**Background**

Fire brigades lose people where roofs may fall, tanks may burst or smoke hides the way. They need a tracked firefighting robot with a water cannon. It is driven by radio, drags its own hose and sends back pictures and gas readings. We are a specialist maker and sell through dealers, who also train crews and do repairs. We expect to sell 100 a year. We have machining, sheet metal, welding, painting and electronics assembly, and regular suppliers of castings, forgings, mouldings, gears, circuit boards and drives.

**Goals**

- Throw 40 L/s at 10 bar, aimed at least 25° to each side and from level to 75°.
- Stay upright and in place on level paving under the jet's reaction, also when power fails.
- Drag a charged hose: 1.8 kN steadily, 2.5 kN for 3 s to break it loose.
- Drive at 4 km/h or more.
- Work 2.5 hours at a mean load of 1 kW from its own 48 V supply.
- Show the operator the views ahead, behind and over the cannon, and report gas and temperature.
- Endure radiant heat while it works near a fire.

**Constraints**

- At most 830 mm wide, for doors of 850 mm. At most 1.6 m long with the barrel level, and 1.2 m high without aerials.
- At most 320 kg, for a tail lift.
- 90 mm clear under the body; kerbs of 150 mm.
- Electrics to IP65.
- What is aboard must stay in place under shocks of 5 g.
- The cannon stands on a DN65 PN16 flange: 185 mm across, four 18 mm holes on 145 mm.
- The hose joins by a 65 mm snap coupling, KYK 65 to GB 12514.
- One stop button halts every drive.
- Rope points at both ends for recovery.
- A dealer can service it with ordinary workshop tools and a hoist.

**Design reasoning**

**What the jet and the hose ask**

At 10 bar water leaves at √(2 × 10⁶/1000) = 44.7 m/s, so 40 L/s pushes back with 40 × 44.7 = 1.8 kN. I aim at 260 kg. My sum of the pieces is nearer 285 kg, or 2.8 kN, which I use below. The jet's push is two thirds of the weight, so it governs the layout.

**1. Keep the jet low and ahead**

The cannon stands on the sloping foredeck, with its tilt axis 712 mm above the ground. The sensor box and camera stand behind it. The alternative is a cannon amidships that fires over the camera. That camera's top is at 959 mm, so the jet would lie at about 1.02 m and tip the robot with 1.8 × 1.02 = 1.84 kN m. The weight gives only about 2.8 × 0.47 = 1.3 kN m about the rear sprockets.

Even the low jet, when level, takes 1.8 × 0.712 = 1.28 kN m, which is bare balance. The controller therefore reads water pressure and slope. On level ground it allows a straight jet only above 20°, at any pressure up to 10 bar. A slope or more pressure raises that limit. At 20° the jet also presses down, and the factor is (1.3 + 0.62 × 0.865)/(1.69 × 0.712) = 1.5. Before the barrel goes lower, the controller runs the nozzle to fog, which I take to leave 0.6 of the push: 1.3/(0.6 × 1.28) = 1.7. So it already stands at fog when a stop or loss of power comes.

**2. Bring the jet back over the pan axis**

If the pipe simply turned sideways into the tilt swivel, the jet would lie 80 + 8 + 92 + 80 = 260 mm off the pan axis and twist it with 470 N m. The water instead runs right, round a half circle and back. The jet then passes 9 mm from the pan axis: 1.8 × 9 = 16 N m, against the pan drive's 45. It crosses the tilt axis, so the tilt drive's 82 N m has only the barrel, its water and friction to overcome.

Both swivels share one size. Two 71815 angular contact bearings stand back to back with load centres 93 mm apart. The jet's 1.8 kN × 149 mm = 268 N m puts 2.9 kN on each, and the push itself adds 0.9 kN to the nearer one, which makes 3.8 kN across the axis. The water's pressure adds 4.1 kN along it. A shim, ground for each swivel, sets their preload. A single-start worm of 4.8° lead drives a 50-tooth bronze wheel and should hold the aim without a brake. That is to be tested under the jet's shaking. If the barrel creeps down, the tilt motor needs a brake.

**3. Lift the reducers out of the ground**

The sprocket's axis is 91 mm up. A reducer of 76 mm diameter on that axis would hang to 53 mm, below the belly at 100. A spur pair of 19 and 49 teeth outside the hull raises it by 56 mm, and with the 10:1 reducer makes 25.8:1.

Each motor gives 3.6 N m at 36 A, so 3.6 × 25.8 = 93 N m, or 83 after losses. With the belt's cords at 76.4 mm radius, both tracks pull 2 × 83/0.0764 = 2.2 kN steadily. At 56 A they pull 3.3 kN. The reducer then carries 128 × 19/49 = 50 N m of its 60. The spring brakes hold 2 × 5 × 25.8/0.0764 = 3.4 kN.

**4. A track that climbs and stays tight**

The front idler is raised to 200 mm so that the belt meets a kerb with a slope. Four twin wheels a side ride on sprung rockers and rise about 22 mm, but the front ones only 7.6. There a longer collar on the damper's rod stops them, to keep the nose off the ground. The front springs are stiffer because they also hold belt tension.

By my estimate the idler carries up to 5.2 kN, 64 mm out from its slide. Its axle is therefore alloy steel and bolted on, while the wheel axles are weldable S355. A screw pushes the slide forward, and three bolts behind the idler clamp it where a socket reaches.

**5. A wet machine with dry rooms**

The hull is welded 304: 8 mm sides that take threads, a 6 mm belly and 10 mm lids on cord seals. Painted mild steel would rust at every tapped hole and milled joint. The battery and electronics lie in front of a bulkhead, the track drives' controllers and motors behind it. The battery holds 48 × 60 = 2.88 kWh.

A union parts the feed pipe from the cannon, so each lid lifts by itself. The price is that battery work means hoisting the front lid with the cannon, about 52 kg.

Against heat, twelve 2.5 mm ports feed an umbrella of water: 59 mm² × 44.7 m/s × 0.7 = 1.8 L/s.

**6. Wiring and the stop**

Cables cross walls through glands or grommets. Those to the nozzle, the aiming camera and the pan-tilt camera run partly in conduit. The nozzle's has slack for tilt, and the cannon's trunk cable has slack for pan. The stop button breaks the coils of the contactor and of the 24 V drive relay, and the track drives' safe-torque inputs. Radio, small cameras and spray stay live.

Motors, reducers, battery, belts, dampers, pan-tilt camera, radio, valves, hose fittings and the hose's strap are bought. The strap isn't drawn.

**Making 100 a year**

- Hull, lids, frames and boxes: laser-cut plate, bent and welded. The lid joints are milled after welding, which would otherwise warp them.
- The cannon's pipe bends: sand-cast 304 round cores, with 6 mm walls and machined registers and spigots that line up the welds.
- Pedestal and swivel housings: investment cast, with stock on the faces that are machined.
- Wheels, nozzle body and sleeve, and motor cans: turned aluminium, anodised. Tyres are moulded rubber.
- Worms and spur gears: case-hardened 16MnCr5. The worm wheels are hobbed straight and must be run in.
- Final drive cases: milled from block, with bearing seats finished in one set-up.

**Assembly and service**

1. Weld and machine the hull. Lower in the motors with their reducers.
2. Bolt on the final drives, then the track frames with rockers, dampers and wheels.
3. Fit sprockets and belts, set the tension, clamp the slides. Add the side plates.
4. Fit battery, drives and main board. Close the aft lid and mount the sensor box.
5. Push in the feed pipe. Close the front lid and bolt down the pedestal.
6. Build the pan swivel, pipe loop, tilt swivel and nozzle. Close the sensor box with the cap that carries the camera. Set the limits and test with water.

In service, the pan motor comes out through a 78 mm port, and the tilt motor from below once its can is off.

**Check against the brief**

- 40 L/s at 10 bar: to be tested. The 1,020 mm² nozzle gap needs a flow coefficient of 0.88, and the 60 mm waterway runs at 14 m/s, so it loses pressure. That loss has to be worked out and the gap widened to make up for it.
- Aim: ±30° and 0 to 85° are met as movement. A straight jet below 20° is missed: the controller holds the nozzle at fog there, at any pressure.
- Upright and in place: to be tested. At 20° it needs a grip of 0.5. With the barrel lower, a straight jet could push the robot back when the pressure rises fast, and it has no shut-off valve. So below 20° the nozzle always stands at fog, which at 10 bar needs a grip of 0.6 × 1.8/2.8 = 0.39. With the power off, the knob on the tilt worm can still bring a straight jet lower, where it may tip the robot. The crew must shut off the water before they turn it. An instruction alone doesn't remove the hazard: a lock that frees the knob only without water pressure has to be worked out, and isn't in the model yet.
- Hose: missed at 2.5 kN, else to be tested. The drives give 2.2 and 3.3 kN, but the tracks' own rolling resistance comes off that. The spur pair leaves 0.4 kN for it at the steady pull, where 20 and 48 teeth would leave 0.2. As for grip, 1.8 kN needs 0.64 and 2.5 kN needs 0.89, which wet ground won't give. The hose also pulls 0.52 m above the ground, where 2.5 kN makes 2.5 × 0.52 = 1.3 kN m and lifts the nose. So a strap comes with the robot. It grips the hose behind the coupling and takes its pull to the tail hook, 0.25 m up, which leaves 2.5 × 0.25 = 0.63 kN m.
- Speed: to be tested on a nearly empty battery. It is 1.2 m/s or 4.5 km/h at the motors' 4,000 rpm. Gearing lower still, for a pull of 2.4 kN, would leave only 4.
- Running time: to be confirmed by the battery's maker. Once it has aged to 90% of its capacity, 60 Ah still give 48 × 60 × 0.9 = 2.6 kWh, or 2.6 h at 1 kW, where 55 Ah would give 2.4 h and miss. The maker must confirm that 60 Ah fit the case drawn, as the shelf and its rails leave no room for a larger one. Dealers replace the battery at 2.5/(48 × 0.06) = 87%.
- Views and readings: three cameras and a gas head are fitted. Radio range is to be tested.
- Radiant heat: to be tested.
- Size: met, 750 mm wide of 830 allowed, about 1.43 m long of 1.6 and 1.08 m high of 1.2 at the worst nozzle positions.
- Mass: met by estimate, 285 kg of 320. To be weighed.
- Ground clearance: missed if the final drives count as body, as they hang to 25 mm close beside the tracks. Else not shown yet: with the springs extended the belly has 100 mm and the track frames 98, and with the front wheels fully up the frames keep 98 − 7.6 = 90. If those wheels rose 22 mm like the others, the nose would sink to about 77. But 90 is the limit itself and leaves nothing for squeezed tyres and worn treads. What they take must be worked out, and the frames and belly raised to suit.
- Kerbs: to be tested.
- IP65: to be tested. The gear cover only sheds water, but the gear case and motor can inside it are sealed.
- 5 g: the battery's four M5 screws see 22.9 × 9.81 × 5/4 = 280 N each, where even soft stainless ones (class 50) yield only at 210 × 14.2 = 3.0 kN. The rest is to be tested.
- Flange and coupling: met in the sizes asked, 185 mm across with four 18 mm holes on 145 mm, and a KYK 65. The flange is 14 mm thick, thinner than a standard one, as no water passes through it.
- Stop: met for all seven drives. Running the nozzle to fog after a stop would keep its drive going for up to 20/5 = 4 s. With fog set beforehand it needs no stored charge, and has none.
- Recovery: two studs in front and a hook behind. Met in front by calculation: at full load a level pull puts 1,400 × cos 28.3°/2 = 616 N on each end of a stud's 8 mm pin. At 5 mm out, the middle of a 10 mm rope, that makes 61 MPa, or 122 with the whole weight on one stud, and 304 yields at about 210. A 4 mm pin would see 61 × 2³ = 490 MPa and bend. The studs stand 46 mm out, so that the rope has room behind the pin and the hole keeps 5 mm of metal before the end. The hook is to be tested.
- Service: met with a hoist, pin spanners and a strap wrench, except for the swivels' bearings, but battery access is slow. New swivel bearings need a shim ground to the gap measured, which a dealer can't do, so we must supply shims in graded thicknesses.

The robot has no approval for explosive gas. Warning of fuel vapours is missed: they lie along the ground, and the gas head sits 0.52 m up at the back. A second head, low in front, must sense them, and the controller allow only retreat well before they can ignite. A place that kerbs don't strike, the cable and its port on a board, and the alarm level have to be worked out. The model that follows doesn't have this head.

**Next**

1. Work out the second gas head, the knob's lock, the waterway's loss and the ground clearance, which hold up the release.
2. Ask the buyer if fog will do below 20°, on what ground 2.5 kN counts, and if the final drives are body.

design.py (build123d, millimetres) builds the pieces and their assembly, and ends with product, the parts list, where each made piece names the folder of its shop programs. Its other words: bodies: what moves as one, the first standing still; joins: how the copies of a body hold; joints: a tree, each at 0 in the pose drawn; stops: copies that meet at the end of a range; loops: pins that close a linkage; couples: gears, screws, belts and cables; rolls: how it runs on the floor; springs: their two ends; order: each copy with the way it comes from, and how far; show: about six seconds of the product at work; along: threaded on before the wire is fixed; limbs: a latch, tab or flap that bends as part of its piece; yearly: how many are made in a year; spec: the ratings, loads, sizes and flows of such a product; drives: what moves each axis; tools: tool points with their payload; harnesses: wires and cables with their ends, holds and runs, cut to length. Part 1 of 5:

FILE: design.py
"""Tracked firefighting robot with a 40 L/s monitor. The nose points to -y; +x is the robot's left."""
import math
from functools import cache

from build123d import *


COARSE = {3: 0.5, 4: 0.7, 5: 0.8, 6: 1, 8: 1.25, 10: 1.5, 12: 1.75, 16: 2}  # thread pitches
CLEAR = {3: 3.4, 4: 4.5, 5: 5.5, 6: 6.6, 8: 9, 10: 11, 12: 13, 16: 18}  # clearance holes
FINE = 1.5  # pitch of glands and panel fittings
SPIGOT = 7  # length of the spigots that are plug welded into plate
RELIEF = 1.3  # where a grinding wheel runs out before a shoulder
WELD_PLAY = 0.1  # of a boss that is welded into a drilled hole
CLIPS = {20: (19, 1.2, 1.3, 2.6)}  # DIN 471: groove, ring, slot, width
BEARINGS = {7001: (12, 28, 8), 7002: (15, 32, 9), 6002: (15, 32, 9), 6008: (40, 68, 15), 6204: (20, 47, 14), 16006: (30, 55, 9), 61905: (25, 42, 9), 71815: (75, 95, 10)}
PRESS, LIGHT_PRESS, SLIP = 0.02, 0.012, 0.01  # interference of bushes and large bearings; of bearings on shafts up to 40 (k5); play of each bearing's other ring (H6, g6)
END_PLAY = 0.2  # of a shaft or wheel between its two bearings
KEY_W, KEY_H, KEY_SEAT, KEY_WAY = 8, 7, 4, 3.3  # DIN 6885
CORD, CORD_GROOVE, CORD_DEPTH = 3, 4, 2.3  # O-rings and lid cords
G34, G34_PITCH = 26.44, 1.814  # ISO 228 G3/4
SIDES = (-1, 1)  # right, left

# Hull; outlines are (y, z)
HULL_X, SIDE_T, SKIN_T, SKIN_R, LID_T = 174, 8, 6, 10, 10
INSIDE_X = HULL_X - SIDE_T
DECK_Z, DECK_SLOPE, KINK_Y, STERN_Y = 396, 8, -45, 265
DECK = Pos(0, KINK_Y, DECK_Z) * Rot(DECK_SLOPE, 0, 0)  # top of the fore lid
FORE_L, FORE_GAP, AFT_L = 456, 2 * LID_T * math.sin(math.radians(DECK_SLOPE)), STERN_Y - KINK_Y
FORE_MID, AFT_MID = -FORE_GAP - FORE_L / 2, KINK_Y + AFT_L / 2
RIM_Z = DECK_Z - 2 * LID_T
NOSE_TOP = tuple((DECK * Pos(0, -FORE_GAP - FORE_L, -2 * LID_T)).position)[1:]
BELLY_Z, TAIL_Y = 100, 495
CHIN = (-382, BELLY_Z)
KEEL = [CHIN, (TAIL_Y, BELLY_Z)]  # flat from end to end
TRANSOM = [(TAIL_Y, 156), (370, 213), (STERN_Y, RIM_Z)]
NOSE_LEAN = math.degrees(math.atan2(CHIN[0] - NOSE_TOP[0], NOSE_TOP[1] - CHIN[1]))
NOSE = Pos(0, *NOSE_TOP) * Rot(90 + NOSE_LEAN, 0, 0)  # z out of the nose plate, y up it
STERN_LEAN = math.degrees(math.atan2(TRANSOM[1][0] - STERN_Y, RIM_Z - TRANSOM[1][1]))
STERN = Pos(0, STERN_Y, RIM_Z) * Rot(STERN_LEAN - 90, 0, 180)  # z out of the stern plate, y up it
HATCH_RIM, CORD_RIM, LID_SCREW_RIM, NOTCH_W, NOTCH_DEPTH = 34, 28, 14, 18, 5  # 26 of flat joint outside the cord
JOINT_SKIM, JOINT_RIM = 1, HATCH_RIM + 1  # the lids' rims and the deck frames are milled flat once they are welded
DECK_FRAME_T = LID_T + JOINT_SKIM
FORE_SCREWS = [(s * (HULL_X - LID_SCREW_RIM), y) for s in SIDES for y in (-210, 0, 210)] + [(0, LID_SCREW_RIM - FORE_L / 2)]
AFT_SCREWS = [(s * (HULL_X - LID_SCREW_RIM), y) for s in SIDES for y in (-137, 0, 137)] + [(0, AFT_L / 2 - LID_SCREW_RIM)]
FLOOR_Z = BELLY_Z + SKIN_T
TOW_STUDS, TOW_PIN_AT, TOW_PIN_D, TOW_PIN_R, TOW_PIN_LEGS, TOW_PIN_UP = [(-76, -50), (76, -50)], 30, 8, 12, (8, 62), 27  # a 10 mm rope fits behind the pin
SWITCH_AT, CHARGE_AT, PANEL_THREAD = (-36, -60), (36, -60), 22  # on the stern
HOOK_AT, HOOK_H, HOOK_T, HOOK_HOLE, HOOK_SWING = -165, 20, 10, 10.2, 125
HOOK_NECK, HOOK_BILL, KEEPER_T, KEEPER_ROOT, KEEPER_TIP, KEEPER_SCREWS = -11, (66, -4), 0.5, 27, (76, -3.15), (15, 22)
VENT_AT, VENT_THREAD = (105, 160), 25  # on the fore lid
RAIL_W, RAIL_T, RAIL_L, RAIL_HOLES = 20, 10, 260, (-106, -30, 30, 106)
RAIL_TOP = FLOOR_Z + RAIL_T
SIDE_SCREW_Z, SHELF_Y, SHELF_PITCH, EARTH_AT = 307, -282, 214, (-30, 326)
SIDE_SCREWS = [(SHELF_Y + s * SHELF_PITCH / 2, SIDE_SCREW_Z) for s in SIDES]
SHELF_Z, SHELF_T, SHELF_W, SHELF_L, SHELF_SCREW_X, SHELF_RAIL_T = 269, 6, 276, 290, 129, 5
SHELF_TOP = SHELF_Z + SHELF_T
BONDED_SEALS, BONDED_T = {5: (5.7, 9), 6: (6.7, 11)}, 1  # on the screws that pass through the hull and the sensor box's roof
BUSHING_Z, BUSHINGS = 335, {"power": (100, 25), "switch": (55, 16), "charge": (10, 16), "signal": (-45, 20), "trunk": (-105, 16)}  # x, thread

# Bought electrical units
BATTERY, BATTERY_Y, BATTERY_FEET = (236, 250, 150), -225, 270
SERVO, SERVO_X, SERVO_Y, SERVO_FEET = (100, 120, 38), 68, 68, (76, 140)
FOOT_T = 3
CONVERTER, CONVERTER_AT, CONVERTER_FEET = (100, 74, 30), (-30, -345), 114
CONTACTOR, CONTACTOR_AT, CONTACTOR_FEET = (44, 56, 40), (98, -225), 70
FUSES, FUSES_AT, FUSES_FEET = (54, 90, 22), (40, -225), 104
FAN, FAN_T, FAN_HOLES, FAN_Z, FAN_GAP = 80, 25, 71.5, 225, 15
BOARD_T, STANDOFF, BOARD_EDGE = 1.6, 8, 5
MAIN_BOARD, MAIN_AT = (120, 110), (-58, -200)
SENSOR_BOARD, SENSOR_AT, TALL_STANDOFF = (150, 70), (45, 125), 20  # it lies above the box's drain
MONITOR_BOARD, MONITOR_AT = (180, 80), (-21, 690)  # x, z
MONITOR_POST = 55  # its third pair of pillars, from its middle
PLUG_ROW, ANGLED_PLUGS = 31, {"monitor": -1, "pan": -25, "tilt": -37, "nozzle": 35, "valve": -76, "sight": -61}

# Running gear; x is measured outward
TRACK_X, TRACK_W, TRACK_T, TREAD_H, TRACK_CORD, TRACK_LINKS = 265, 150, 12, 9, 6.4, 38
GUIDE_W, GUIDE_H = 22, 16
END_R, IDLER_R, WHEEL_R, WHEEL_W, TYRE_W, TYRE_T = 70, 60, 50, 76, 24, 8
WHEEL_X = TRACK_X - WHEEL_W / 2
SPROCKET_AT, ROLLER_AT, IDLER_AT = (425, END_R + TRACK_T + TREAD_H), (55, 283), (-441, 200)
WHEEL_Z, WHEEL_PITCH = WHEEL_R + TRACK_T + TREAD_H, 195
WHEEL_YS = [-350 + k * WHEEL_PITCH for k in range(4)]
LOOP = [(*SPROCKET_AT, END_R), (*ROLLER_AT, WHEEL_R), (*IDLER_AT, IDLER_R), (WHEEL_YS[0], WHEEL_Z, WHEEL_R)]
BEARING_SINK, AXLE_D, SEAL_W = 8, 28, 7  # the wheel bearings lie behind a lip seal and an end cap
AXLE_COLLAR, AXLE_SPIGOT, AXLE_ROOT, AXLE_TAPER = 32, 25, 10, 12
AXLE_FLANGE, AXLE_PCD = 68, 50  # of the idler's axle
FRAME_T = 12
FRAME_X = HULL_X + FRAME_T
FRAME_SCREWS = [(-345, 135), (-222, 256), (-20, 135), (-20, 255), (200, 135), (215, 215), (315, 176)]
ROCKER_X, ROCKER_T, ROCKER_L, ROCKER_DROP, ROCKER_SWING = 189, 12, 94, 32, 15
ROCKER_FACE = ROCKER_X + ROCKER_T
BOSS_D, BOSS_L, BUSH_D, BUSH_L, PIN_D = 34, 28, 26, 30, 20
DAMPER_ARM, DAMPER_L, DAMPER_EYE, DAMPER_STROKE, SPRING_D, SPRING_SEATS = 62, 110, 16, 15, 31, (30, 96)
SPRING_BORE, SPRING, FRONT_SPRING = 21, (5, 7), (6, 6)  # wire, coils; the front wheel's also holds 1.3 kN of track tension
FRONT_STROKE, FRONT_SWING = 5, 5  # the front wheels rise 7.6 at most, which keeps 90 clear under the track frames
ARM_Y, ARM_Z = math.cos(math.radians(ROCKER_DROP)), math.sin(math.radians(ROCKER_DROP))
PIVOTS = [(y + ROCKER_L * ARM_Y, WHEEL_Z + ROCKER_L * ARM_Z) for y in WHEEL_YS]
DAMPER_FEET = [(y - DAMPER_ARM * ARM_Y, z - DAMPER_ARM * ARM_Z) for y, z in PIVOTS]
DAMPER_TOPS = [(y, z + DAMPER_L) for y, z in DAMPER_FEET]
DAMPER_X, PISTON_Z = ROCKER_FACE + DAMPER_EYE / 2, 64
SLIDE_FRONT, SLIDE_STEP, SLIDE_BACK, SLIDE_H, SLIDE_ARM, SLIDE_TRAVEL, SLIDE_WASHER_T = -36, 97, 125, 84, 24, (-4, 10), 4
SLIDE_SCREWS = [(76, -30), (76, 30), (104, 30)]  # aft of the idler, where a socket reaches them from the side
TENSION_AT, TENSION_X, TENSION_FLATS, TENSION_POST, TENSION_BOLT = (-290, 230), 198, 18, 26, 55
FINAL_MODULE, FINAL_TEETH, PINION_TEETH, FINAL_BACKLASH, FINAL_RISE = 2, 49, 19, 0.06, 55  # spur gears outside the hull lift the reducers above the belly
CENTRES = FINAL_MODULE * (FINAL_TEETH + PINION_TEETH) / 2
PINION_AT = (SPROCKET_AT[0] - CENTRES * math.cos(math.radians(FINAL_RISE)), SPROCKET_AT[1] + CENTRES * math.sin(math.radians(FINAL_RISE)))
SLEEVE_SEAT, SLEEVE_D, SLEEVE_END, SLEEVE_RING = 50, 42, -24, 50
SPROCKET_T, SPROCKET_TEETH, SPROCKET_BORE, POCKET_R = 20, 8, 30, 15
REDUCER_D, REDUCER_W, REDUCER_BORE, REDUCER_RATIO, REDUCER_PCD = 76, 100, 25, 10, 88
MOTOR_X, MOTOR_RISE, MOTOR_AT, MOTOR_W, MOTOR_L, MOTOR_PCD = 110, 30, 75, 80, 180, 90
PLATE_X, PLATE_T, RIM_W, RIM_T, RIM_GAP = 361, 2, 12, 3, 0.5
RIB, RIB_W, RIB_T = [(-492, 206), (139, 206), (470, 92)], 25, 4
PLATE = [(*SPROCKET_AT, 65), (64, 324, 10), (*IDLER_AT, 66), (-384, 56, 10)]  # corners: y, z, radius
CAPS, CAP_D, CAP_T = [(139, 225), (-120, 241), (-212, 148)], 62, 12

# Swivel, used for pan and tilt; z runs from the pipe's face to the cap
HOUSING_D, HOUSING_L, RING_D, RING_T, RING_PCD, RING_SCREWS, COVER_T = 116, 76, 136, 10, 124, 12, 12
ABUTMENT_D, CHAMBER_D, CHAMBER_Z, SPIGOT_Z = 90, 108, 33, 70
SEAT_Z, CAP_SEAT_Z = 19, 72.5
ABUTMENT_Z, SHIM_T, SHIM_D = SEAT_Z + BEARINGS[71815][2], 1, 84
SEAL_D, SEAL_BORE_Z, SEAL_LEAD_IN, NOSE_Z, SWIVEL_SEAL = 72, (-3, 8), 2.5, (-2, 9), (80, 95, 5)
SWIVEL_THREAD, SWIVEL_NUT_D, NUT_PIN_D, NUT_PIN_PCD = (NOSE_Z[1], SEAT_Z - 2), 93, 4, 84
SWIVEL_L, WATERWAY, SWIVEL_KEY, SWIVEL_KEY_Z, NOSE_RING_Z = 92, 60, 25, 51, 2
FLANGE_T, FLANGE_PCD, FLANGE_SPIGOT = 8, 106, BEARINGS[71815][1] - 0.03
PAD_Y, PAD_X, PAD_Z, PAD_SCREW = -65, (-4, 34), (8, 40), (15, 24)
MODULE, WHEEL_TEETH, WHEEL_FACE, BACKLASH, WORM_D, WORM_L = 2, 50, 20, 0.08, 24, 40
WHEEL_BORE, WHEEL_SEAT = BEARINGS[71815][0] + 0.08, BEARINGS[71815][0] - 0.02  # the wheel slides over a bearing's seat, and a bearing over the wheel's
LEAD_ANGLE = math.degrees(math.asin(MODULE / WORM_D))
WORM_LEAD = math.pi * MODULE / math.cos(math.radians(LEAD_ANGLE))
WORM_Y, WORM_Z, WORM_BOSS, WORM_ENDS, WORM_FLOOR, WORM_SCREWS = 62.2, 44, 48, (-46, 60), -39, 36
WORM = Plane((0, WORM_Y, WORM_Z), x_dir=(0, 1, 0), z_dir=(1, 0, 0)).location  # z toward the motor
WORM_SEATS = (BEARINGS[7001][1] - PRESS, BEARINGS[7002][1] + SLIP)
WORM_SEAL = (12, 22, 5)
WORM_BORES = {WORM_SEATS[1]: WORM_ENDS[1] - 7, 30: WORM_FLOOR + BEARINGS[7001][2], WORM_SEATS[0]: WORM_FLOOR, WORM_SEAL[1] - PRESS: WORM_ENDS[0]}  # d: floor
ADAPTER_D, ADAPTER_T, GEARMOTOR_D, GEARMOTOR_L, GEARMOTOR_PCD, TANG, TANG_DEPTH, LEAD_Z = 64, 14, 42, 112, 35, 5, 7, 118
GEARMOTOR_Z = WORM_ENDS[1] + ADAPTER_T
TANG_SLOT, WORM_END_PLAY = TANG + 0.1, 0.15
CAN_D, CAN_END_D, CAN_SCREW_Z, CAN_SCREWS, PAN_CAN, TILT_CAN = 70, 54, 63.5, (67.5, 112.5), (132, 208), (176, 232)
CAN_GROMMET, CAN_RING, CAN_CORD, CAN_RING_Z, MOTOR_LEAD = 12, 61, 1.5, 71, 6  # the O-ring lies between the can's screws and the motor
CAN_MOUTH, CAN_MOUTH_Z = 65, 67  # wider, so that the screws' holes pass the O-ring without nicking it
STOP_PIN, STOP_PIN_AT, STOP_PIN_Z, WHEEL_HUB, LIP_D, LIP_Z = (8, 14), 180, 62.5, 94, (96, 106), 60  # a pin in the wheel runs in a window of the cap's lip
WEEP_D, WEEP_Z, LEAD_IN = 3, 17, 30
KNOB_Z, KNOB_SCREW_Z = -56, -64
GREASE = Plane((-61, 0, 57), x_dir=(0, 0, 1), z_dir=(-1, 0, 0)).location

# Monitor
PIPE_D, PIPE_R = 80, 80
PIPE_BORE, FLANGE_BORE, REGISTER_D, REGISTER_L = 68, 64, 73, 3  # each welded joint of the waterway has a spigot in a register
PAN_Y, PAN_Z, TILT_X, TILT_Z, ELEVATION = -280, 614, -163, 712, 57
PAN_RANGE, TILT_RANGE = (-30, 30), (-ELEVATION, 85 - ELEVATION)
TILT_Y = PAN_Y - 2 * PIPE_R
PAN = Plane((0, PAN_Y, PAN_Z), x_dir=(-1, 0, 0), z_dir=(0, 0, -1)).location
TILT = Plane((TILT_X, TILT_Y, TILT_Z), x_dir=(0, 0, -1), z_dir=(1, 0, 0)).location
SWIVELS = (PAN, TILT)
LOOP_RISE, LOOP_RUN = TILT_Z - PIPE_R - PAN_Z - FLANGE_T, FLANGE_T - TILT_X - PIPE_R
JET = Pos(TILT_X + SWIVEL_L + PIPE_R, TILT_Y, TILT_Z) * Rot(90 - ELEVATION, 0, 0)  # z along the jet, from the tilt axis
BASE_D, BASE_T, BASE_PCD = 185, 14, 145  # rim and bolt circle of EN 1092-1 DN65 PN16
BASE_AT = (PAN_Y - KINK_Y) / math.cos(math.radians(DECK_SLOPE))
BASE, PAD_T = DECK * Pos(0, BASE_AT, 0), 20
RISER_L, RISER_FLOOR = PAN_Z - SWIVEL_L - BASE.position.Z, 16
DRAIN_TURN, DRAIN_Z = 26, 29  # drain valve on the riser
GAUGE_AT, GAUGE_THREAD, GAUGE_H, GAUGE_BOSS, GAUGE_SEAL = 15, 12, 42, (22, 18), (12.7, 18, 1.5)  # the pressure transmitter stands on the feed pipe's bend, behind the sensor box
BRANCH_Z, BRANCH_L, BRANCH_D, BRANCH_BORE = 63, 60, 76, 66
FEED_D, FEED_T, FEED_THREAD, FEED_START, FEED_L, FEED_R, FEED_BEND, FEED_END, FEED_DIP = 75, 5, 22, 96, 450, 115, 35, 72, 6
UNION_D, UNION_L, UNION_NECK, UNION_COLLAR, UNION_LIP, UNION_GASKET, UNION_PIN_D = 85, 16, 68, 72.6, 6, 70, 5  # parts the feed pipe from the pedestal, so that each lid lifts by itself
FEED = BASE * Pos(0, FEED_START, BRANCH_Z) * Rot(0, -FEED_DIP, 0)  # y along the pipe
INLET = FEED * Pos(-FEED_R, FEED_L, 0) * Rot(0, 0, FEED_BEND) * Pos(FEED_R, FEED_END, 0) * Rot(-90, 0, 0)  # z on from the pipe's end
KNUCKLE_AT, KNUCKLE_TURN, KNUCKLE_SWING, COUPLING_AT = 98, 12, 20, 78
KNUCKLE = INLET * Pos(0, 0, KNUCKLE_AT) * Rot(4, 0, 0) * Rot(0, -KNUCKLE_TURN, 0)
NOZZLE_AT, ELBOW_END, SPIDER_AT, SPIDER_T, BARREL_AT, BARREL_D, BARREL_END, BARREL_RING = 125, 90, 155, 8, 238, 76, 329, 315
BAFFLE_AT, TIP, BUMPER_D, BUMPER_T, BUMPER_SEAT, FOG_TEETH, NOZZLE_STROKE = 324, 340, 125, 16, 104, 36, 20
ACTUATOR_Y, ACTUATOR_FLAT, ACTUATOR_SCREWS, ROD_SCREW, NOZZLE_CLIP_AT, CONDUIT_D = 64, 45, (169, 179), 286, 185, 12
BAFFLE_POCKET, BAFFLE_PCD = 8, 29  # for a pin spanner
BODY_FLATS, SLEEVE_FLAT, FOG_DEPTH = (162, 216), (ROD_SCREW - 7, ROD_SCREW + 23), 5
SPIDER_D, NOZZLE_THREAD_END, SPIGOT_RING, GASKET_T, GASKET_SET = 76, 141, 150.5, 2.5, 2
SPRAY_X, SPRAY_HOLE, NIPPLE_Z, VALVE_Z, VALVE_H, SPRAY_H, SPRAY_CAP_H = -124, 24, 746, 756, 72, 124, 23
SPRAY_NECK, SPRAY_CONE, SPRAY_PORTS, SPRAY_PORT_D = 40, 9, 12, 2.5  # under the cap
SIGHT_X, SIGHT_Y, SIGHT_Z, SIGHT_DEPTH, SIGHT_GLAND = (-16, 57), (-119, -40), (4, 44), 35, (-90, 22)  # in the tilt swivel's frame
SIGHT_SCREWS = [(x, y) for x, rear in ((-11.5, -70), (52.5, -46)) for y in (-114.5, rear)]

# Gear cover and control box on the turning body
CASE_T, CASE_R, CASE_FLOOR_T, CASE_RIM, CASE_RIM_T = 2, 2, 4, 15, 4
CASE_GASKET_T, CASE_GASKET_SET, CLINCH_NUT_HOLE = 1.5, 1.2, 5.4
CASE_X, CASE_FRONT, CASE_STEP, CASE_BACK, CASE_ROOF, CASE_TOP = (-140, 110), -352, -172, -108, 620, 748
CASE_Z = PAN_Z - HOUSING_L - COVER_T - CASE_FLOOR_T
CASE_PLAN = [(CASE_X[0], CASE_BACK), (CASE_X[0], -320), (-44, CASE_FRONT), (CASE_X[1], CASE_FRONT), (CASE_X[1], CASE_BACK)]
CASE_SCREW_YS, CASE_SCREW_ZS = (-280, -176), (536, 606)
PARTITION_Y, PARTITION_Z, PARTITION_LAP = CASE_STEP + CASE_T, 546, 8  # shuts the control box off from the gear cover
RIM_X, RIM_ZS = (CASE_X[0] + CASE_T, CASE_X[1] - CASE_T), (PARTITION_Z, CASE_TOP - CASE_T)
CASE_LID_SCREWS = [(sum(RIM_X) / 2 + i * (RIM_X[1] - RIM_X[0] - CASE_RIM) / 2, sum(RIM_ZS) / 2 + j * (RIM_ZS[1] - RIM_ZS[0] - CASE_RIM) / 2) for i in (-1, 0, 1) for j in (-1, 0, 1) if i or j]
CASE_GLANDS, CASE_TRUNK = {"nozzle": (82, 648), "valve": (-122, 668)}, (-140, 575)
FLOOR_GROMMET, FLOOR_CLIP, TILT_GLAND = (-82, -135), (-122, -270), (-98, 606)
MOTOR_PORT, GREASE_PORT, DRIVER_PORT = 78, 20, 14  # for the pan motor and its can, for a grease gun, and for a driver to the can's screws

# Sensor box, camera, aerials
BOX_X, BOX_Y, BOX_SEAM, BOX_TOP, BOX_T = 110, (32, 222), 572, 621, 2
BOX_FEET = [(s * 96, y) for s in SIDES for y in (82, 194)]
BOX_SCREW_X, BOX_SCREW_Z, STRIP_T, PIPE_HOLE = 96, 564, 4, 90
CLEAT_SCREWS, CLEAT_L, CLEAT_H = (-46, 0, 46), 120, 16  # at the foot of the front wall
STOP_AT, GAS_AT, REAR_EYE_AT, COAX_GLANDS = (76, 520), (-76, 520), (0, 428), [(-76, 440), (76, 440)]  # x, z on the back
DECK_GLAND, BOX_TRUNK, CAMERA_GLAND, BOX_DRAIN = (-58, 176), (80, 535), (-70, 603), (-40, DECK_Z + 10)
GAUGE_GLAND = (42, 543)
RADIO, RADIO_AT, RADIO_FEET = (34, 90, 90), (-66, 105), 104
BEACON_AT, NAME_PLATE, NAME_PLATE_AT, NAME_PLATE_T = (132, 592), (104, 74), (136, 462), 1  # y, z
CAMERA_Y, CAMERA_PAD, CAMERA_SCREWS, CAMERA_PAN_Z, CAMERA_Z, CAMERA_R, CAMERA_FACE = 122, 25, 116, 712, 860, 99, 92
AERIAL_X, AERIAL_Y, AERIAL_POST, AERIAL_CLIP_Z, COAX_OFF = 130, 225, 180, 495, 12


# Outlines and features that many pieces share

UP, DOWN = (Align.CENTER, Align.CENTER, Align.MIN), (Align.CENTER, Align.CENTER, Align.MAX)


def section(outside, inside=(), edge=0.5):
    """Half section of a round piece about Z. Rows are (d, z0, z1), or (d0, d1, z0, z1) for a cone. Square edges are broken, except at grooves."""
    def run(rows, way):
        rows = [r if len(r) == 4 else (r[0], *r) for r in rows]
        groove = [0 < k < len(rows) - 1 and r[3] - r[2] < 5 and way * rows[k - 1][1] > way * r[0] < way * rows[k + 1][0] for k, r in enumerate(rows)] + [False]
        return [p for k, (d0, d1, z0, z1) in enumerate(rows) for p in ((Vector(d0 / 2, z0), groove[k - 1]), (Vector(d1 / 2, z1), groove[k + 1]))]

    low, high, bores = outside[0][-2], outside[-1][-1], []
    for row in inside:
        bores += [(0, low, row[-2])] * (row[-2] > low) + [row]
        low = row[-1]
    points = run(outside, 1) + run(bores + [(0, low, high)] * (high > low), -1)[::-1]
    points = [p for k, p in enumerate(points) if (p[0] - points[k - 1][0]).length > 1e-6]
    corners = []
    for k, (p, sharp) in enumerate(points):
        a, b = p - points[k - 1][0], points[(k + 1) % len(points)][0] - p
        broken = edge and not sharp and p.X > 0 and a.normalized().cross(b.normalized()).Z > 0.999 and min(a.length, b.length) > 2 * edge
        corners += [p - a.normalized() * edge, p + b.normalized() * edge] if broken else [p]
    return Plane.XZ * Face(Wire.make_polygon(corners))


def turned(outside, inside=(), edge=0.5):
    with BuildPart() as piece:
        revolve(section(outside, inside, edge), Axis.Z)
    return piece.part


def outline(points):
    """A polygon through (u, v), or (u, v, radius) where the corner is round."""
    with BuildSketch() as shape:
        Polygon(*[p[:2] for p in points], align=None)
        for p in points:
            if len(p) > 2 and p[2]:
                fillet(shape.vertices().sort_by_distance((*p[:2], 0))[0], p[2])
    return shape.sketch


def strip(points, t, r):
    """Section of bent sheet: its thickness t lies left of the line through points, and r is the inner radius."""
    spots = [Vector(*p) for p in points]
    ways = [(b - a).normalized() for a, b in zip(spots, spots[1:])]
    near, far = [], []
    for p, a, b in zip(spots, ways[:1] + ways, ways + ways[-1:]):
        q, turn = p + Vector(0, 0, 1).cross(a + b) * (t / (1 + a.dot(b))), a.cross(b).Z
        near.append((p.X, p.Y, (r + t * (turn > 0)) * (abs(turn) > 1e-6)))
        far.append((q.X, q.Y, (r + t * (turn < 0)) * (abs(turn) > 1e-6)))
    return outline(near + far[::-1])


def band(circles, off=0):
    """The taut loop round circles (u, v, r), anticlockwise, lying off outside them."""
    normals, edges = [], []
    for (u0, v0, r0), (u1, v1, r1) in zip(circles, circles[1:] + circles[:1]):
        normals.append(math.atan2(v1 - v0, u1 - u0) - math.acos((r0 - r1) / math.hypot(u1 - u0, v1 - v0)))
    on = lambda c, a: Vector(c[0] + (c[2] + off) * math.cos(a), c[1] + (c[2] + off) * math.sin(a))
    for k, c in enumerate(circles):
        a, b = normals[k - 1], normals[k]
        edges += [Edge.make_three_point_arc(on(c, a), on(c, a + (b - a) % math.tau / 2), on(c, b)), Edge.make_line(on(c, b), on(circles[(k + 1) % len(circles)], b))]
    return Wire(edges)


def polar(d, count, start=0):
    return [(d / 2 * math.cos(math.radians(start + 360 * k / count)), d / 2 * math.sin(math.radians(start + 360 * k / count))) for k in range(count)]


def corners(w, h, at=(0, 0)):
    return [(at[0] + i * w / 2, at[1] + j * h / 2) for i in SIDES for j in SIDES]


def board_holes(size, at=(0, 0)):
    third = [(at[0] + MONITOR_POST, at[1] + s * (size[1] / 2 - BOARD_EDGE)) for s in SIDES if size == MONITOR_BOARD]
    return corners(size[0] - 2 * BOARD_EDGE, size[1] - 2 * BOARD_EDGE, at) + third


def facing(at, way):
    """A place whose z points along way; its x is up, if way is level."""
    return Plane(at, x_dir=(0, 0, 1) if abs(way[2]) < 1e-6 else (1, 0, 0), z_dir=way).location


def outward(side, x, y, z):
    return facing((side * x, y, z), (side, 0, 0))


def rearward(x, z, y=BOX_Y[1]):
    return facing((x, y, z), (0, 1, 0))


def block(x, y, z, mode=Mode.ADD):
    with Locations((x[0], y[0], z[0])):
        Box(x[1] - x[0], y[1] - y[0], z[1] - z[0], align=Align.MIN, mode=mode)


def drill(places, d, depth):
    """Holes that go in against each place's z."""
    with Locations(*places):
        Cylinder(d / 2, depth, align=DOWN, mode=Mode.SUBTRACT)


def tap(places, d, depth):
    """Blind tapped holes, drilled three pitches deeper."""
    drill(places, d, depth)
    drill(places, round(d - COARSE[d] + 0.01, 1), depth + 3 * COARSE[d])


def blend(part, r):
    """Rounds the hollow edges of a casting."""
    borders = [edge for face in part.faces() for edge in face.edges()]
    fillet([edge for edge in part.edges() if borders.count(edge) == 2 and edge.is_interior], r)


def level(points, z):
    return [Pos(*p, z) for p in points]


def flats(across, z0, z1):
    """Two spanner flats that face along Y."""
    with Locations(*[(0, s * (across / 2 + 10), z0) for s in SIDES]):
        Box(3 * across, 20, z1 - z0, align=UP, mode=Mode.SUBTRACT)


def key_seat(d, z, length):
    extrude(Plane.YZ.offset(d / 2 - KEY_SEAT) * Face(band([(0, z + s * (length - KEY_W) / 2, KEY_W / 2) for s in SIDES])), amount=KEY_H, dir=(1, 0, 0), mode=Mode.SUBTRACT)


def key_way(d, z0, z1):
    block((0, d / 2 + KEY_WAY), (-KEY_W / 2, KEY_W / 2), (z0, z1), Mode.SUBTRACT)


def keyed(d, z):
    """The place of a key in its seat."""
    return facing((d / 2 - KEY_SEAT, 0, z), (1, 0, 0))


def radial(d, angle, z):
    return Rot(0, 0, angle) * facing((d / 2, 0, z), (1, 0, 0))


def gear_teeth(module, teeth, backlash, helix=0):
    """Involute teeth of 20 degrees in the plane of the wheel; one points along X."""
    lean = math.cos(math.radians(helix))
    r, angle = module * teeth / lean / 2, math.atan(math.tan(math.radians(20)) / lean)
    root, base, tip, step, edges = r - 1.25 * module, r * math.cos(angle), r + module, math.tau / teeth, []
    involute = lambda a: math.tan(a) - a
    half = lambda q: (math.pi * module / 2 - backlash) / lean / (2 * r) + involute(angle) - involute(math.acos(min(1, base / q)))
    on = lambda q, a: Vector(q * math.cos(a), q * math.sin(a))
    for k in range(teeth):
        for s in SIDES:
            flank = [on(q, k * step + s * half(q)) for q in (root, max(root, base), r, tip)]
            edges += [Edge.make_three_point_arc(*flank[1:])] + ([Edge.make_line(*flank[:2])] if base > root else [])
        edges += [Edge.make_line(on(tip, k * step - half(tip)), flank[-1]), Edge.make_line(flank[0], on(root, (k + 1) * step - half(root)))]
    return Face(Wire(edges))


def lead_in(d, z, length):
    """The row of a bore's mouth that opens toward z."""
    return (d, d + 2 * length * math.tan(math.radians(LEAD_IN)), z - length, z)


def grooved(d, z0, z1, at, floor, width=CORD_GROOVE):
    """Rows of a seat with an O-ring's groove."""
    return [(d, z0, at - width / 2), (floor, at - width / 2, at + width / 2), (d, at + width / 2, z1)]


def weld_spigot(z, way):
    """The row that stands in the register of the next piece of the waterway."""
    return (REGISTER_D - 0.2, *sorted((z, z + way * (REGISTER_L - 0.5))))


def spigot(d):
    """The row under z = 0 that stands in a plate's hole."""
    return (d - 0.2, -SPIGOT, 0)


def clipped(d, z0, z1, size):
    """Rows of a seat that ends in a circlip's groove."""
    groove, _, slot, _ = CLIPS[size]
    return [(d, z0, z1), (groove, z1, z1 + slot), (d, z1 + slot, z1 + slot + 2)]


# Hull


def make_hull_side():
    r, final = SKIN_R + SKIN_T, Pos(*SPROCKET_AT) * Rot(0, 0, 180 - FINAL_RISE)
    kink = (KINK_Y + 2 * LID_T * math.tan(math.radians(DECK_SLOPE / 2)), RIM_Z)
    with BuildPart() as side:
        extrude(outline([NOSE_TOP, *[(*p, r) for p in KEEL[:-1]], KEEL[-1], *[(*p, r) for p in TRANSOM[:-1]], TRANSOM[-1], kink]), amount=SIDE_T)
        drill(level([PINION_AT], SIDE_T), SLEEVE_SEAT, SIDE_T)
        drill([final * p for p in level(REDUCER_SCREWS, SIDE_T)], CLEAR[6], SIDE_T)
        drill([final * p for p in level(HULL_SCREWS, SIDE_T)] + level(FRAME_SCREWS, SIDE_T), 8, SIDE_T)
        drill(level([EARTH_AT, *SIDE_SCREWS], SIDE_T), CLEAR[5], SIDE_T)
    return side.part


def make_belly():
    top = tuple((NOSE * Pos(0, -SKIN_T * math.tan(math.radians(NOSE_LEAN - DECK_SLOPE)), 0)).position)[1:]
    with BuildPart() as belly:
        extrude(Plane.YZ * strip([top, *KEEL], SKIN_T, SKIN_R), amount=INSIDE_X, both=True)
        drill([NOSE * p for p in level(TOW_STUDS, 0)], 20.3, SKIN_T)
    return belly.part


def make_stern():
    with BuildPart() as stern:
        extrude(Plane.YZ * strip([(TAIL_Y, FLOOR_Z), *TRANSOM], SKIN_T, SKIN_R), amount=INSIDE_X, both=True)
        drill([STERN * p for p in level([SWITCH_AT, CHARGE_AT], 0)], PANEL_THREAD, SKIN_T)
    return stern.part


def make_bulkhead():
    with BuildPart() as wall:
        block((-INSIDE_X, INSIDE_X), (FLOOR_Z, RIM_Z), (0, SKIN_T))
        for x, d in BUSHINGS.values():
            drill([Pos(x, BUSHING_Z, SKIN_T)], d, SKIN_T)
        drill(level(corners(FAN_HOLES, FAN_HOLES, (0, FAN_Z)), SKIN_T), 4, SKIN_T)
    return wall.part


def cord_line(length, off=0):
    x, y = HULL_X - CORD_RIM - 18, length / 2 - CORD_RIM - 18
    return band([(x, y, 18), (-x, y, 18), (-x, -y, 18), (x, -y, 18)], off)


def deck_frame(length, screws):
    with BuildPart() as frame:
        Box(2 * HULL_X, length, DECK_FRAME_T, align=UP)
        extrude(Face(cord_line(length, CORD_RIM - HATCH_RIM)), amount=DECK_FRAME_T, dir=(0, 0, 1), mode=Mode.SUBTRACT)
        groove = Face(cord_line(length, CORD_GROOVE / 2)) - Face(cord_line(length, -CORD_GROOVE / 2))
        extrude(Plane.XY.offset(DECK_FRAME_T) * groove, amount=CORD_DEPTH, dir=(0, 0, -1), mode=Mode.SUBTRACT)
        drill(level(screws, DECK_FRAME_T), 8, DECK_FRAME_T)
    return frame.part


def make_fore_frame():
    return deck_frame(FORE_L, FORE_SCREWS)


def make_aft_frame():
    return deck_frame(AFT_L, AFT_SCREWS)


def notch_end(x, y):
    """Where a screw's notch runs out of the lid."""
    return (x + math.copysign(2 * LID_SCREW_RIM, x), y) if x else (x, y + math.copysign(2 * LID_SCREW_RIM, y))


def lid_plate(length, screws):
    Box(2 * HULL_X, length, LID_T, align=UP)
    joint = Face.make_rect(2 * HULL_X, length) - Face(cord_line(length, CORD_RIM - JOINT_RIM))
    extrude(joint, amount=JOINT_SKIM, dir=(0, 0, 1), mode=Mode.SUBTRACT)
    for p in screws:
        notch = Face(band([(*p, NOTCH_W / 2), (*notch_end(*p), NOTCH_W / 2)]))
        extrude(Plane.XY.offset(LID_T) * notch, amount=NOTCH_DEPTH, dir=(0, 0, -1), mode=Mode.SUBTRACT)
    drill(level(screws, LID_T), CLEAR[8], LID_T)


def make_fore_lid():
    with BuildPart() as lid:
        lid_plate(FORE_L, FORE_SCREWS)
        drill([Pos(0, BASE_AT - FORE_MID) * p for p in level(polar(BASE_PCD, 4, 45), LID_T)], CLEAR[16], LID_T)
        drill(level([VENT_AT], LID_T), VENT_THREAD, LID_T)
    return lid.part


def make_aft_lid():
    top = lambda points: [Pos(x, y - AFT_MID, LID_T) for x, y in points]
    with BuildPart() as lid:
        lid_plate(AFT_L, AFT_SCREWS)
        drill(top(BOX_FEET), 6, LID_T)
        drill(top([DECK_GLAND]), 16, LID_T)
        drill(top([(s * AERIAL_X, AERIAL_Y) for s in SIDES]), 12, LID_T)
        drill(top([(RADIO_AT[0], RADIO_AT[1] + s * RADIO_FEET / 2) for s in SIDES]), 4, LID_T)
        drill(top(board_holes(SENSOR_BOARD[::-1], SENSOR_AT)), 3, LID_T)
    return lid.part


def make_monitor_pad():  # takes the flange bolts under the fore lid
    with BuildPart() as pad:
        with BuildSketch():
            Circle(95)
            Circle(50, mode=Mode.SUBTRACT)
        extrude(amount=PAD_T)
        drill(level(polar(BASE_PCD, 4, 45), PAD_T), 16, PAD_T)
    return pad.part


def make_floor_rail():
    with BuildPart() as rail:
        Box(RAIL_L, RAIL_W, RAIL_T, align=UP)
        drill([Pos(x, 0, RAIL_T) for x in RAIL_HOLES], 5, RAIL_T)
    return rail.part


def make_shelf_rail():
    with BuildPart() as rail:
        extrude(Plane.XZ * strip([(-46, 0), (0, 0), (0, 54)], SHELF_RAIL_T, SHELF_RAIL_T), amount=SHELF_PITCH / 2 + 15, both=True)
        drill([facing((0, s * SHELF_PITCH / 2, SIDE_SCREW_Z - SHELF_Z + SHELF_RAIL_T), (1, 0, 0)) for s in SIDES], 5, SHELF_RAIL_T)
        drill([Pos(SHELF_SCREW_X - INSIDE_X, s * SHELF_PITCH / 2, SHELF_RAIL_T) for s in SIDES], 4, SHELF_RAIL_T)
    return rail.part


UNIT_SCREWS = [p for s in SIDES for p in ((CONVERTER_AT[0] + s * CONVERTER_FEET / 2, CONVERTER_AT[1]), (CONTACTOR_AT[0], CONTACTOR_AT[1] + s * CONTACTOR_FEET / 2), (FUSES_AT[0], FUSES_AT[1] + s * FUSES_FEET / 2))]
SHELF_SCREWS = corners(2 * SHELF_SCREW_X, SHELF_PITCH, (0, SHELF_Y))


def make_electronics_plate():
    top = lambda points: [Pos(x, y - SHELF_Y, SHELF_T) for x, y in points]
    with BuildPart() as plate:
        with BuildSketch():
            RectangleRounded(SHELF_W, SHELF_L, 12)
        extrude(amount=SHELF_T)
        drill(top(SHELF_SCREWS), CLEAR[4], SHELF_T)
        drill(top(UNIT_SCREWS), 4, SHELF_T)
        drill(top(board_holes(MAIN_BOARD, MAIN_AT)), 3, SHELF_T)
    return plate.part


TOW_HOLE = Pos(0, 0, TOW_PIN_AT) * Rot(-90 - NOSE_LEAN, 0, 0) * Pos(0, 0, 15)  # the pin hangs plumb


def tow_stud_blank():
    return section([(20, -SKIN_T, 0), (36, 0, 6), (22, 6, 46)], edge=1)


def make_tow_stud():
    with BuildPart() as tow:
        revolve(tow_stud_blank(), Axis.Z)
        flats(32, 0, 6)
        drill([TOW_HOLE], TOW_PIN_D + 0.1, 30)
    return tow.part


def make_tow_pin():
    across, down = TOW_PIN_LEGS
    with BuildPart() as pin:
        with BuildLine(Plane.XZ):
            FilletPolyline((0, 0), (across + TOW_PIN_R, 0), (across + TOW_PIN_R, -down - TOW_PIN_R), radius=TOW_PIN_R)
        with BuildSketch(Plane.YZ):
            Circle(TOW_PIN_D / 2)
        sweep()
    return pin.part


def make_hook_lug():
    with BuildPart() as lug:
        extrude(outline([(-22, -HOOK_H), (22, -HOOK_H), (13, 16, 12), (-13, 16, 12)]), amount=SKIN_T)
        drill([Pos(0, 0, SKIN_T)], HOOK_HOLE, SKIN_T)
    return lug.part


def make_hook():  # folds up against the stern; when it is down its heel meets the stern and its mouth is on top
    heel, (tip, bill) = math.radians(180 - HOOK_SWING) + math.asin((HOOK_H - 6) / 22), HOOK_BILL
    with BuildPart() as hook:
        extrude(outline([(0, HOOK_NECK), (KEEPER_ROOT - 1, HOOK_NECK, 3), (64, 22, 16), (92, 22, 10), (92, bill, 10), (tip, bill, 6), (tip, -HOOK_H, 6), (112, -HOOK_H, 24), (112, 42, 24), (56, 42, 30), (20, 11, 10), (0, 11)]), amount=HOOK_T)
        extrude(Face(band([(0, 0, 15), (22 * math.cos(heel), 22 * math.sin(heel), 6)])), amount=HOOK_T, dir=(0, 0, 1))
        drill([Pos(0, 0, HOOK_T)], HOOK_HOLE, HOOK_T)
        tap([facing((u, HOOK_NECK, HOOK_T / 2), (0, -1, 0)) for u in KEEPER_SCREWS], 3, 6)
    return hook.part


def make_hook_keeper():  # a ring pushes it in; it springs back against the inside of the bill
    foot = HOOK_NECK - KEEPER_T
    with BuildPart() as keeper:
        extrude(strip([(KEEPER_SCREWS[0] - 4, foot), (KEEPER_ROOT, foot), (KEEPER_TIP[0], KEEPER_TIP[1] - KEEPER_T)], KEEPER_T, 4 * KEEPER_T), amount=HOOK_T - 1, dir=(0, 0, 1))
        drill([facing((u, foot, (HOOK_T - 1) / 2), (0, -1, 0)) for u in KEEPER_SCREWS], CLEAR[3], KEEPER_T)
    return keeper.part


# Running gear


def make_track_frame():
    top = lambda points: level(points, FRAME_T)
    with BuildPart() as frame:
        extrude(Face(band([(315, 120, 22), (315, 176, 20), (265, 204, 20), (*ROLLER_AT, 24), (IDLER_AT[0] + 5, IDLER_AT[1], 46), (-350, 120, 22)])), amount=FRAME_T, dir=(0, 0, 1))
        drill(top([(-268, 188), (-180, 205), (-66, 195), (14, 205), (50, 140), (175, 176), (250, 142)]), 48, FRAME_T)
        drill(top(PIVOTS), 20, FRAME_T)
        drill(top([ROLLER_AT]), AXLE_SPIGOT, FRAME_T)
        drill(top([*CAPS, *DAMPER_TOPS, TENSION_AT]), 16, FRAME_T)
        drill([Pos(*IDLER_AT) * p for p in top(SLIDE_SCREWS)], 10, FRAME_T)
        drill(top(FRAME_SCREWS), CLEAR[8], FRAME_T)
    return frame.part


COLLAR, JOURNAL_D = ROCKER_X - (BUSH_L - BOSS_L) / 2 - FRAME_X, PIN_D - 0.05


def make_pivot_pin():
    with BuildPart() as pin:
        revolve(section([spigot(20), (30, 0, COLLAR), *clipped(JOURNAL_D, COLLAR, COLLAR + BUSH_L + 0.1, PIN_D)]), Axis.Z)
    return pin.part


def make_rocker():
    with BuildPart() as rocker:
        extrude(Face(band([(0, 0, 26), (ROCKER_L, 0, 23)])), amount=ROCKER_T, dir=(0, 0, 1))
        for s in SIDES:  # the waist clears the spring
            drill([Pos(54, s * 76, ROCKER_T)], 124, ROCKER_T)
        for x, d in ((0, BOSS_D + 0.3), (DAMPER_ARM, 8), (ROCKER_L, AXLE_SPIGOT)):
            drill([Pos(x, 0, ROCKER_T)], d, ROCKER_T)
    return rocker.part


def boss_blank(stock=0):
    mouth, bore, lead = BUSH_D - PRESS + 1, BUSH_D - PRESS - 2 * stock, 0.5 + stock
    return section([(BOSS_D, 0, ROCKER_T), (BOSS_D + 4, ROCKER_T, BOSS_L)], [(mouth, bore, 0, lead), (bore, lead, BOSS_L - lead), (bore, mouth, BOSS_L - lead, BOSS_L)])


def make_rocker_boss():
    with BuildPart() as boss:
        revolve(boss_blank(), Axis.Z)
    return boss.part


def stub_axle(foot):
    """Rows of an axle beyond its root; foot is the x of the plate that it stands on."""
    shoulder, shank = WHEEL_X + BEARING_SINK - foot, AXLE_ROOT + AXLE_TAPER
    return [(AXLE_COLLAR, AXLE_D, AXLE_ROOT, shank), (AXLE_D, shank, shoulder), *clipped(PIN_D - SLIP, shoulder, shoulder + WHEEL_W - 2 * BEARING_SINK + END_PLAY, PIN_D)]


def wheel_axle(foot):
    """A 5 mm fillet weld round the collar carries the bending: 52 MPa at a kerb's 180 N m, and a range of 26 under the peak pull. A plug weld closes it behind."""
    return turned([spigot(AXLE_SPIGOT), (AXLE_COLLAR, 0, AXLE_ROOT), *stub_axle(foot)])


AXLE_SCREWS = polar(AXLE_PCD, 6, 30)


def make_idler_axle():  # bolted, as it carries the track's pull: at the peak, 330 N m lifts 4.4 kN off a screw that is tightened to 12
    with BuildPart() as axle:
        revolve(section([spigot(AXLE_SPIGOT), (AXLE_FLANGE, 0, AXLE_ROOT), *stub_axle(ROCKER_FACE)]), Axis.Z)
        drill(level(AXLE_SCREWS, AXLE_ROOT), CLEAR[8], AXLE_ROOT)
    return axle.part


def make_wheel_axle():
    return wheel_axle(ROCKER_FACE)


def make_roller_axle():
    return wheel_axle(FRAME_X)


def twin_wheel(d, groove):
    _, seat, width = BEARINGS[6204]
    deep = BEARING_SINK + width
    return turned([(d, 0, TYRE_W), (groove, TYRE_W, WHEEL_W - TYRE_W), (d, WHEEL_W - TYRE_W, WHEEL_W)], [(seat - PRESS, 0, deep), (41, deep, WHEEL_W - deep), (seat - PRESS, WHEEL_W - deep, WHEEL_W)], 1)


def make_wheel_hub():
    return twin_wheel(2 * (WHEEL_R - TYRE_T), 2 * (WHEEL_R - GUIDE_H) - 8)


def make_idler():
    return twin_wheel(2 * IDLER_R, 2 * (IDLER_R - GUIDE_H) - 8)


def make_bearing_spacer():  # stands between the inner rings; its collar keeps it in line for the axle
    length = WHEEL_W - 2 * (BEARING_SINK + BEARINGS[6204][2])
    return turned([(26, 0, length / 2 - 2), (40, length / 2 - 2, length / 2 + 2), (26, length / 2 + 2, length)], [(PIN_D + 0.2, 0, length)])


def make_tyre():
    return turned([(2 * WHEEL_R - 3, 2 * WHEEL_R, 0, 1.5), (2 * WHEEL_R, 1.5, TYRE_W - 1.5), (2 * WHEEL_R, 2 * WHEEL_R - 3, TYRE_W - 1.5, TYRE_W)], [(2 * (WHEEL_R - TYRE_T), 0, TYRE_W)], 0)


def make_damper_post():
    high = ROCKER_FACE - FRAME_X
    with BuildPart() as post:
        revolve(section([spigot(16), (22, 0, high)]), Axis.Z)
        tap([Pos(0, 0, high)], 8, 16)
    return post.part


SLIDE_SLOTS = [((u0 + SLIDE_TRAVEL[0], v), (u1 + SLIDE_TRAVEL[1], v)) for (u0, v), (u1, _) in (SLIDE_SCREWS[:1] * 2, SLIDE_SCREWS[1:])]


def make_idler_slide():
    high, edge = ROCKER_FACE - FRAME_X, SLIDE_H / 2
    with BuildPart() as slide:
        extrude(outline([(SLIDE_FRONT, -edge, 34), (SLIDE_STEP, -edge, 4), (SLIDE_STEP, edge - SLIDE_ARM, 4), (SLIDE_BACK, edge - SLIDE_ARM, 4), (SLIDE_BACK, edge, 4), (SLIDE_FRONT, edge, 34)]), amount=high)
        for ends in SLIDE_SLOTS:
            extrude(Face(band([(*p, CLEAR[10] / 2) for p in ends])), amount=high, dir=(0, 0, 1), mode=Mode.SUBTRACT)
        drill([Pos(0, 0, high)], AXLE_SPIGOT, high)
        drill(level(AXLE_SCREWS, high), 8, high)
    return slide.part

def make_tension_post():
    with BuildPart() as post:
        revolve(section([spigot(16), (25, 0, TENSION_POST)]), Axis.Z)
        flats(TENSION_FLATS, 0, TENSION_POST)
        drill([facing((0, TENSION_FLATS / 2, TENSION_X - FRAME_X), (0, 1, 0))], 10, TENSION_FLATS)
    return post.part


def make_plate_post():
    high = PLATE_X - FRAME_X
    with BuildPart() as post:
        revolve(section([spigot(16), (22, 0, high)]), Axis.Z)
        tap([Pos(0, 0, high)], 10, 20)
    return post.part


def make_side_plate():
    with BuildPart() as plate:
        extrude(Face(band(PLATE)), amount=PLATE_T, dir=(0, 0, 1))
        drill(level(CAPS, PLATE_T), CLEAR[10], PLATE_T)
    return plate.part


def make_plate_rim():
    with BuildPart() as rim:
        extrude(Face(band(PLATE)) - Face(band(PLATE, -RIM_T)), amount=RIM_W, dir=(0, 0, 1))
        block((-RIM_GAP / 2, RIM_GAP / 2), (0, SPROCKET_AT[1]), (0, RIM_W), Mode.SUBTRACT)  # its ends meet underneath
    return rim.part


def make_plate_rib():
    with BuildPart() as rib:
        extrude(strip(RIB, RIB_T, RIB_T), amount=RIB_W, dir=(0, 0, 1))
    return rib.part


def make_plate_cap():  # tightened with a strap wrench
    return turned([(10, -18, -2.5), (7.7, -2.5, 0), (CAP_D, 0, CAP_T - 3), (CAP_D, CAP_D - 6, CAP_T - 3, CAP_T)])


# Track drive; z = 0 is the hull's outer face, and in the final drive's case x points to the pinion
FINAL_RIM, FINAL_ROOM, FINAL_COVER_T, FINAL_FLOOR, FINAL_W, FINAL_NOSE, FINAL_END = (66, 31), (104, 48), 12, 30, 43, 80, 63
GEAR_FACE, GEAR_HUB, GEAR_KEY, COVER_BEARINGS, OUTPUT_BEARING, OUTPUT_SEAL = (13, 29), (48, 38), (25, 22), 3, 40, (40, 62, SEAL_W)
HUB_AT, DRUM_CUP, REDUCER_KEY, SPROCKET_KEY = 65, 12, (-50, 40), (TRACK_X - HULL_X, 45)
HUB_L = 2 * (TRACK_X - HULL_X - HUB_AT)
DRUM_W = (HUB_L - SPROCKET_T) / 2 + DRUM_CUP
FINAL_PCD, DOWEL, GEAR_BORE = 118, (6, 20), BEARINGS[16006][0] + 0.03
HULL_SCREWS = [(57, s * 34) for s in SIDES] + [p for a in (-65, -102) for p in polar(FINAL_PCD, 1, a)]  # as on the left side
FINAL_BOLTS = [p for a in (65, 102, 154, -154) for p in polar(FINAL_PCD, 1, a)]  # under the belly, with nuts
FINAL_DOWELS = [p for s in SIDES for p in polar(FINAL_PCD, 1, s * 84)]
REDUCER_SCREWS = [(CENTRES + u, v) for u, v in polar(REDUCER_PCD, 4, -90)[:3]]
FINAL_BORES = [  # x, d, floor
    (0, FINAL_ROOM[0], FINAL_FLOOR), (CENTRES, FINAL_ROOM[1], FINAL_FLOOR), (0, BEARINGS[6008][1] + SLIP, OUTPUT_BEARING + BEARINGS[6008][2] + END_PLAY), (0, OUTPUT_SEAL[1] - PRESS, FINAL_END),
    (CENTRES, BEARINGS[6002][1] + SLIP, FINAL_FLOOR + BEARINGS[6002][2] + END_PLAY), (CENTRES, 26, FINAL_W - 3)]
COVER_BORES = [(0, BEARINGS[16006][1] + SLIP, COVER_BEARINGS), (0, 48, COVER_BEARINGS - 0.5), (CENTRES, SLEEVE_D + SLIP, 0)]


def final_outline(off=0):
    return Face(band([(0, 0, FINAL_RIM[0]), (CENTRES, 0, FINAL_RIM[1])], off))


def make_final_case():  # packed with grease, and set on its cover with flange sealant
    inside = lambda points: [p * Rot(180, 0, 0) for p in level(points, FINAL_COVER_T)]
    with BuildPart() as case:
        extrude(Plane.XY.offset(FINAL_COVER_T) * final_outline(), amount=FINAL_W - FINAL_COVER_T, dir=(0, 0, 1))
        revolve(section([(FINAL_NOSE, FINAL_W, FINAL_END)], edge=0), Axis.Z)
        for x, d, floor in FINAL_BORES:
            drill(inside([(x, 0)]), d, floor - FINAL_COVER_T)
        drill(inside(HULL_SCREWS + FINAL_BOLTS), CLEAR[8], FINAL_W)
        drill(inside(FINAL_DOWELS), DOWEL[0] - PRESS, FINAL_W)
    return case.part
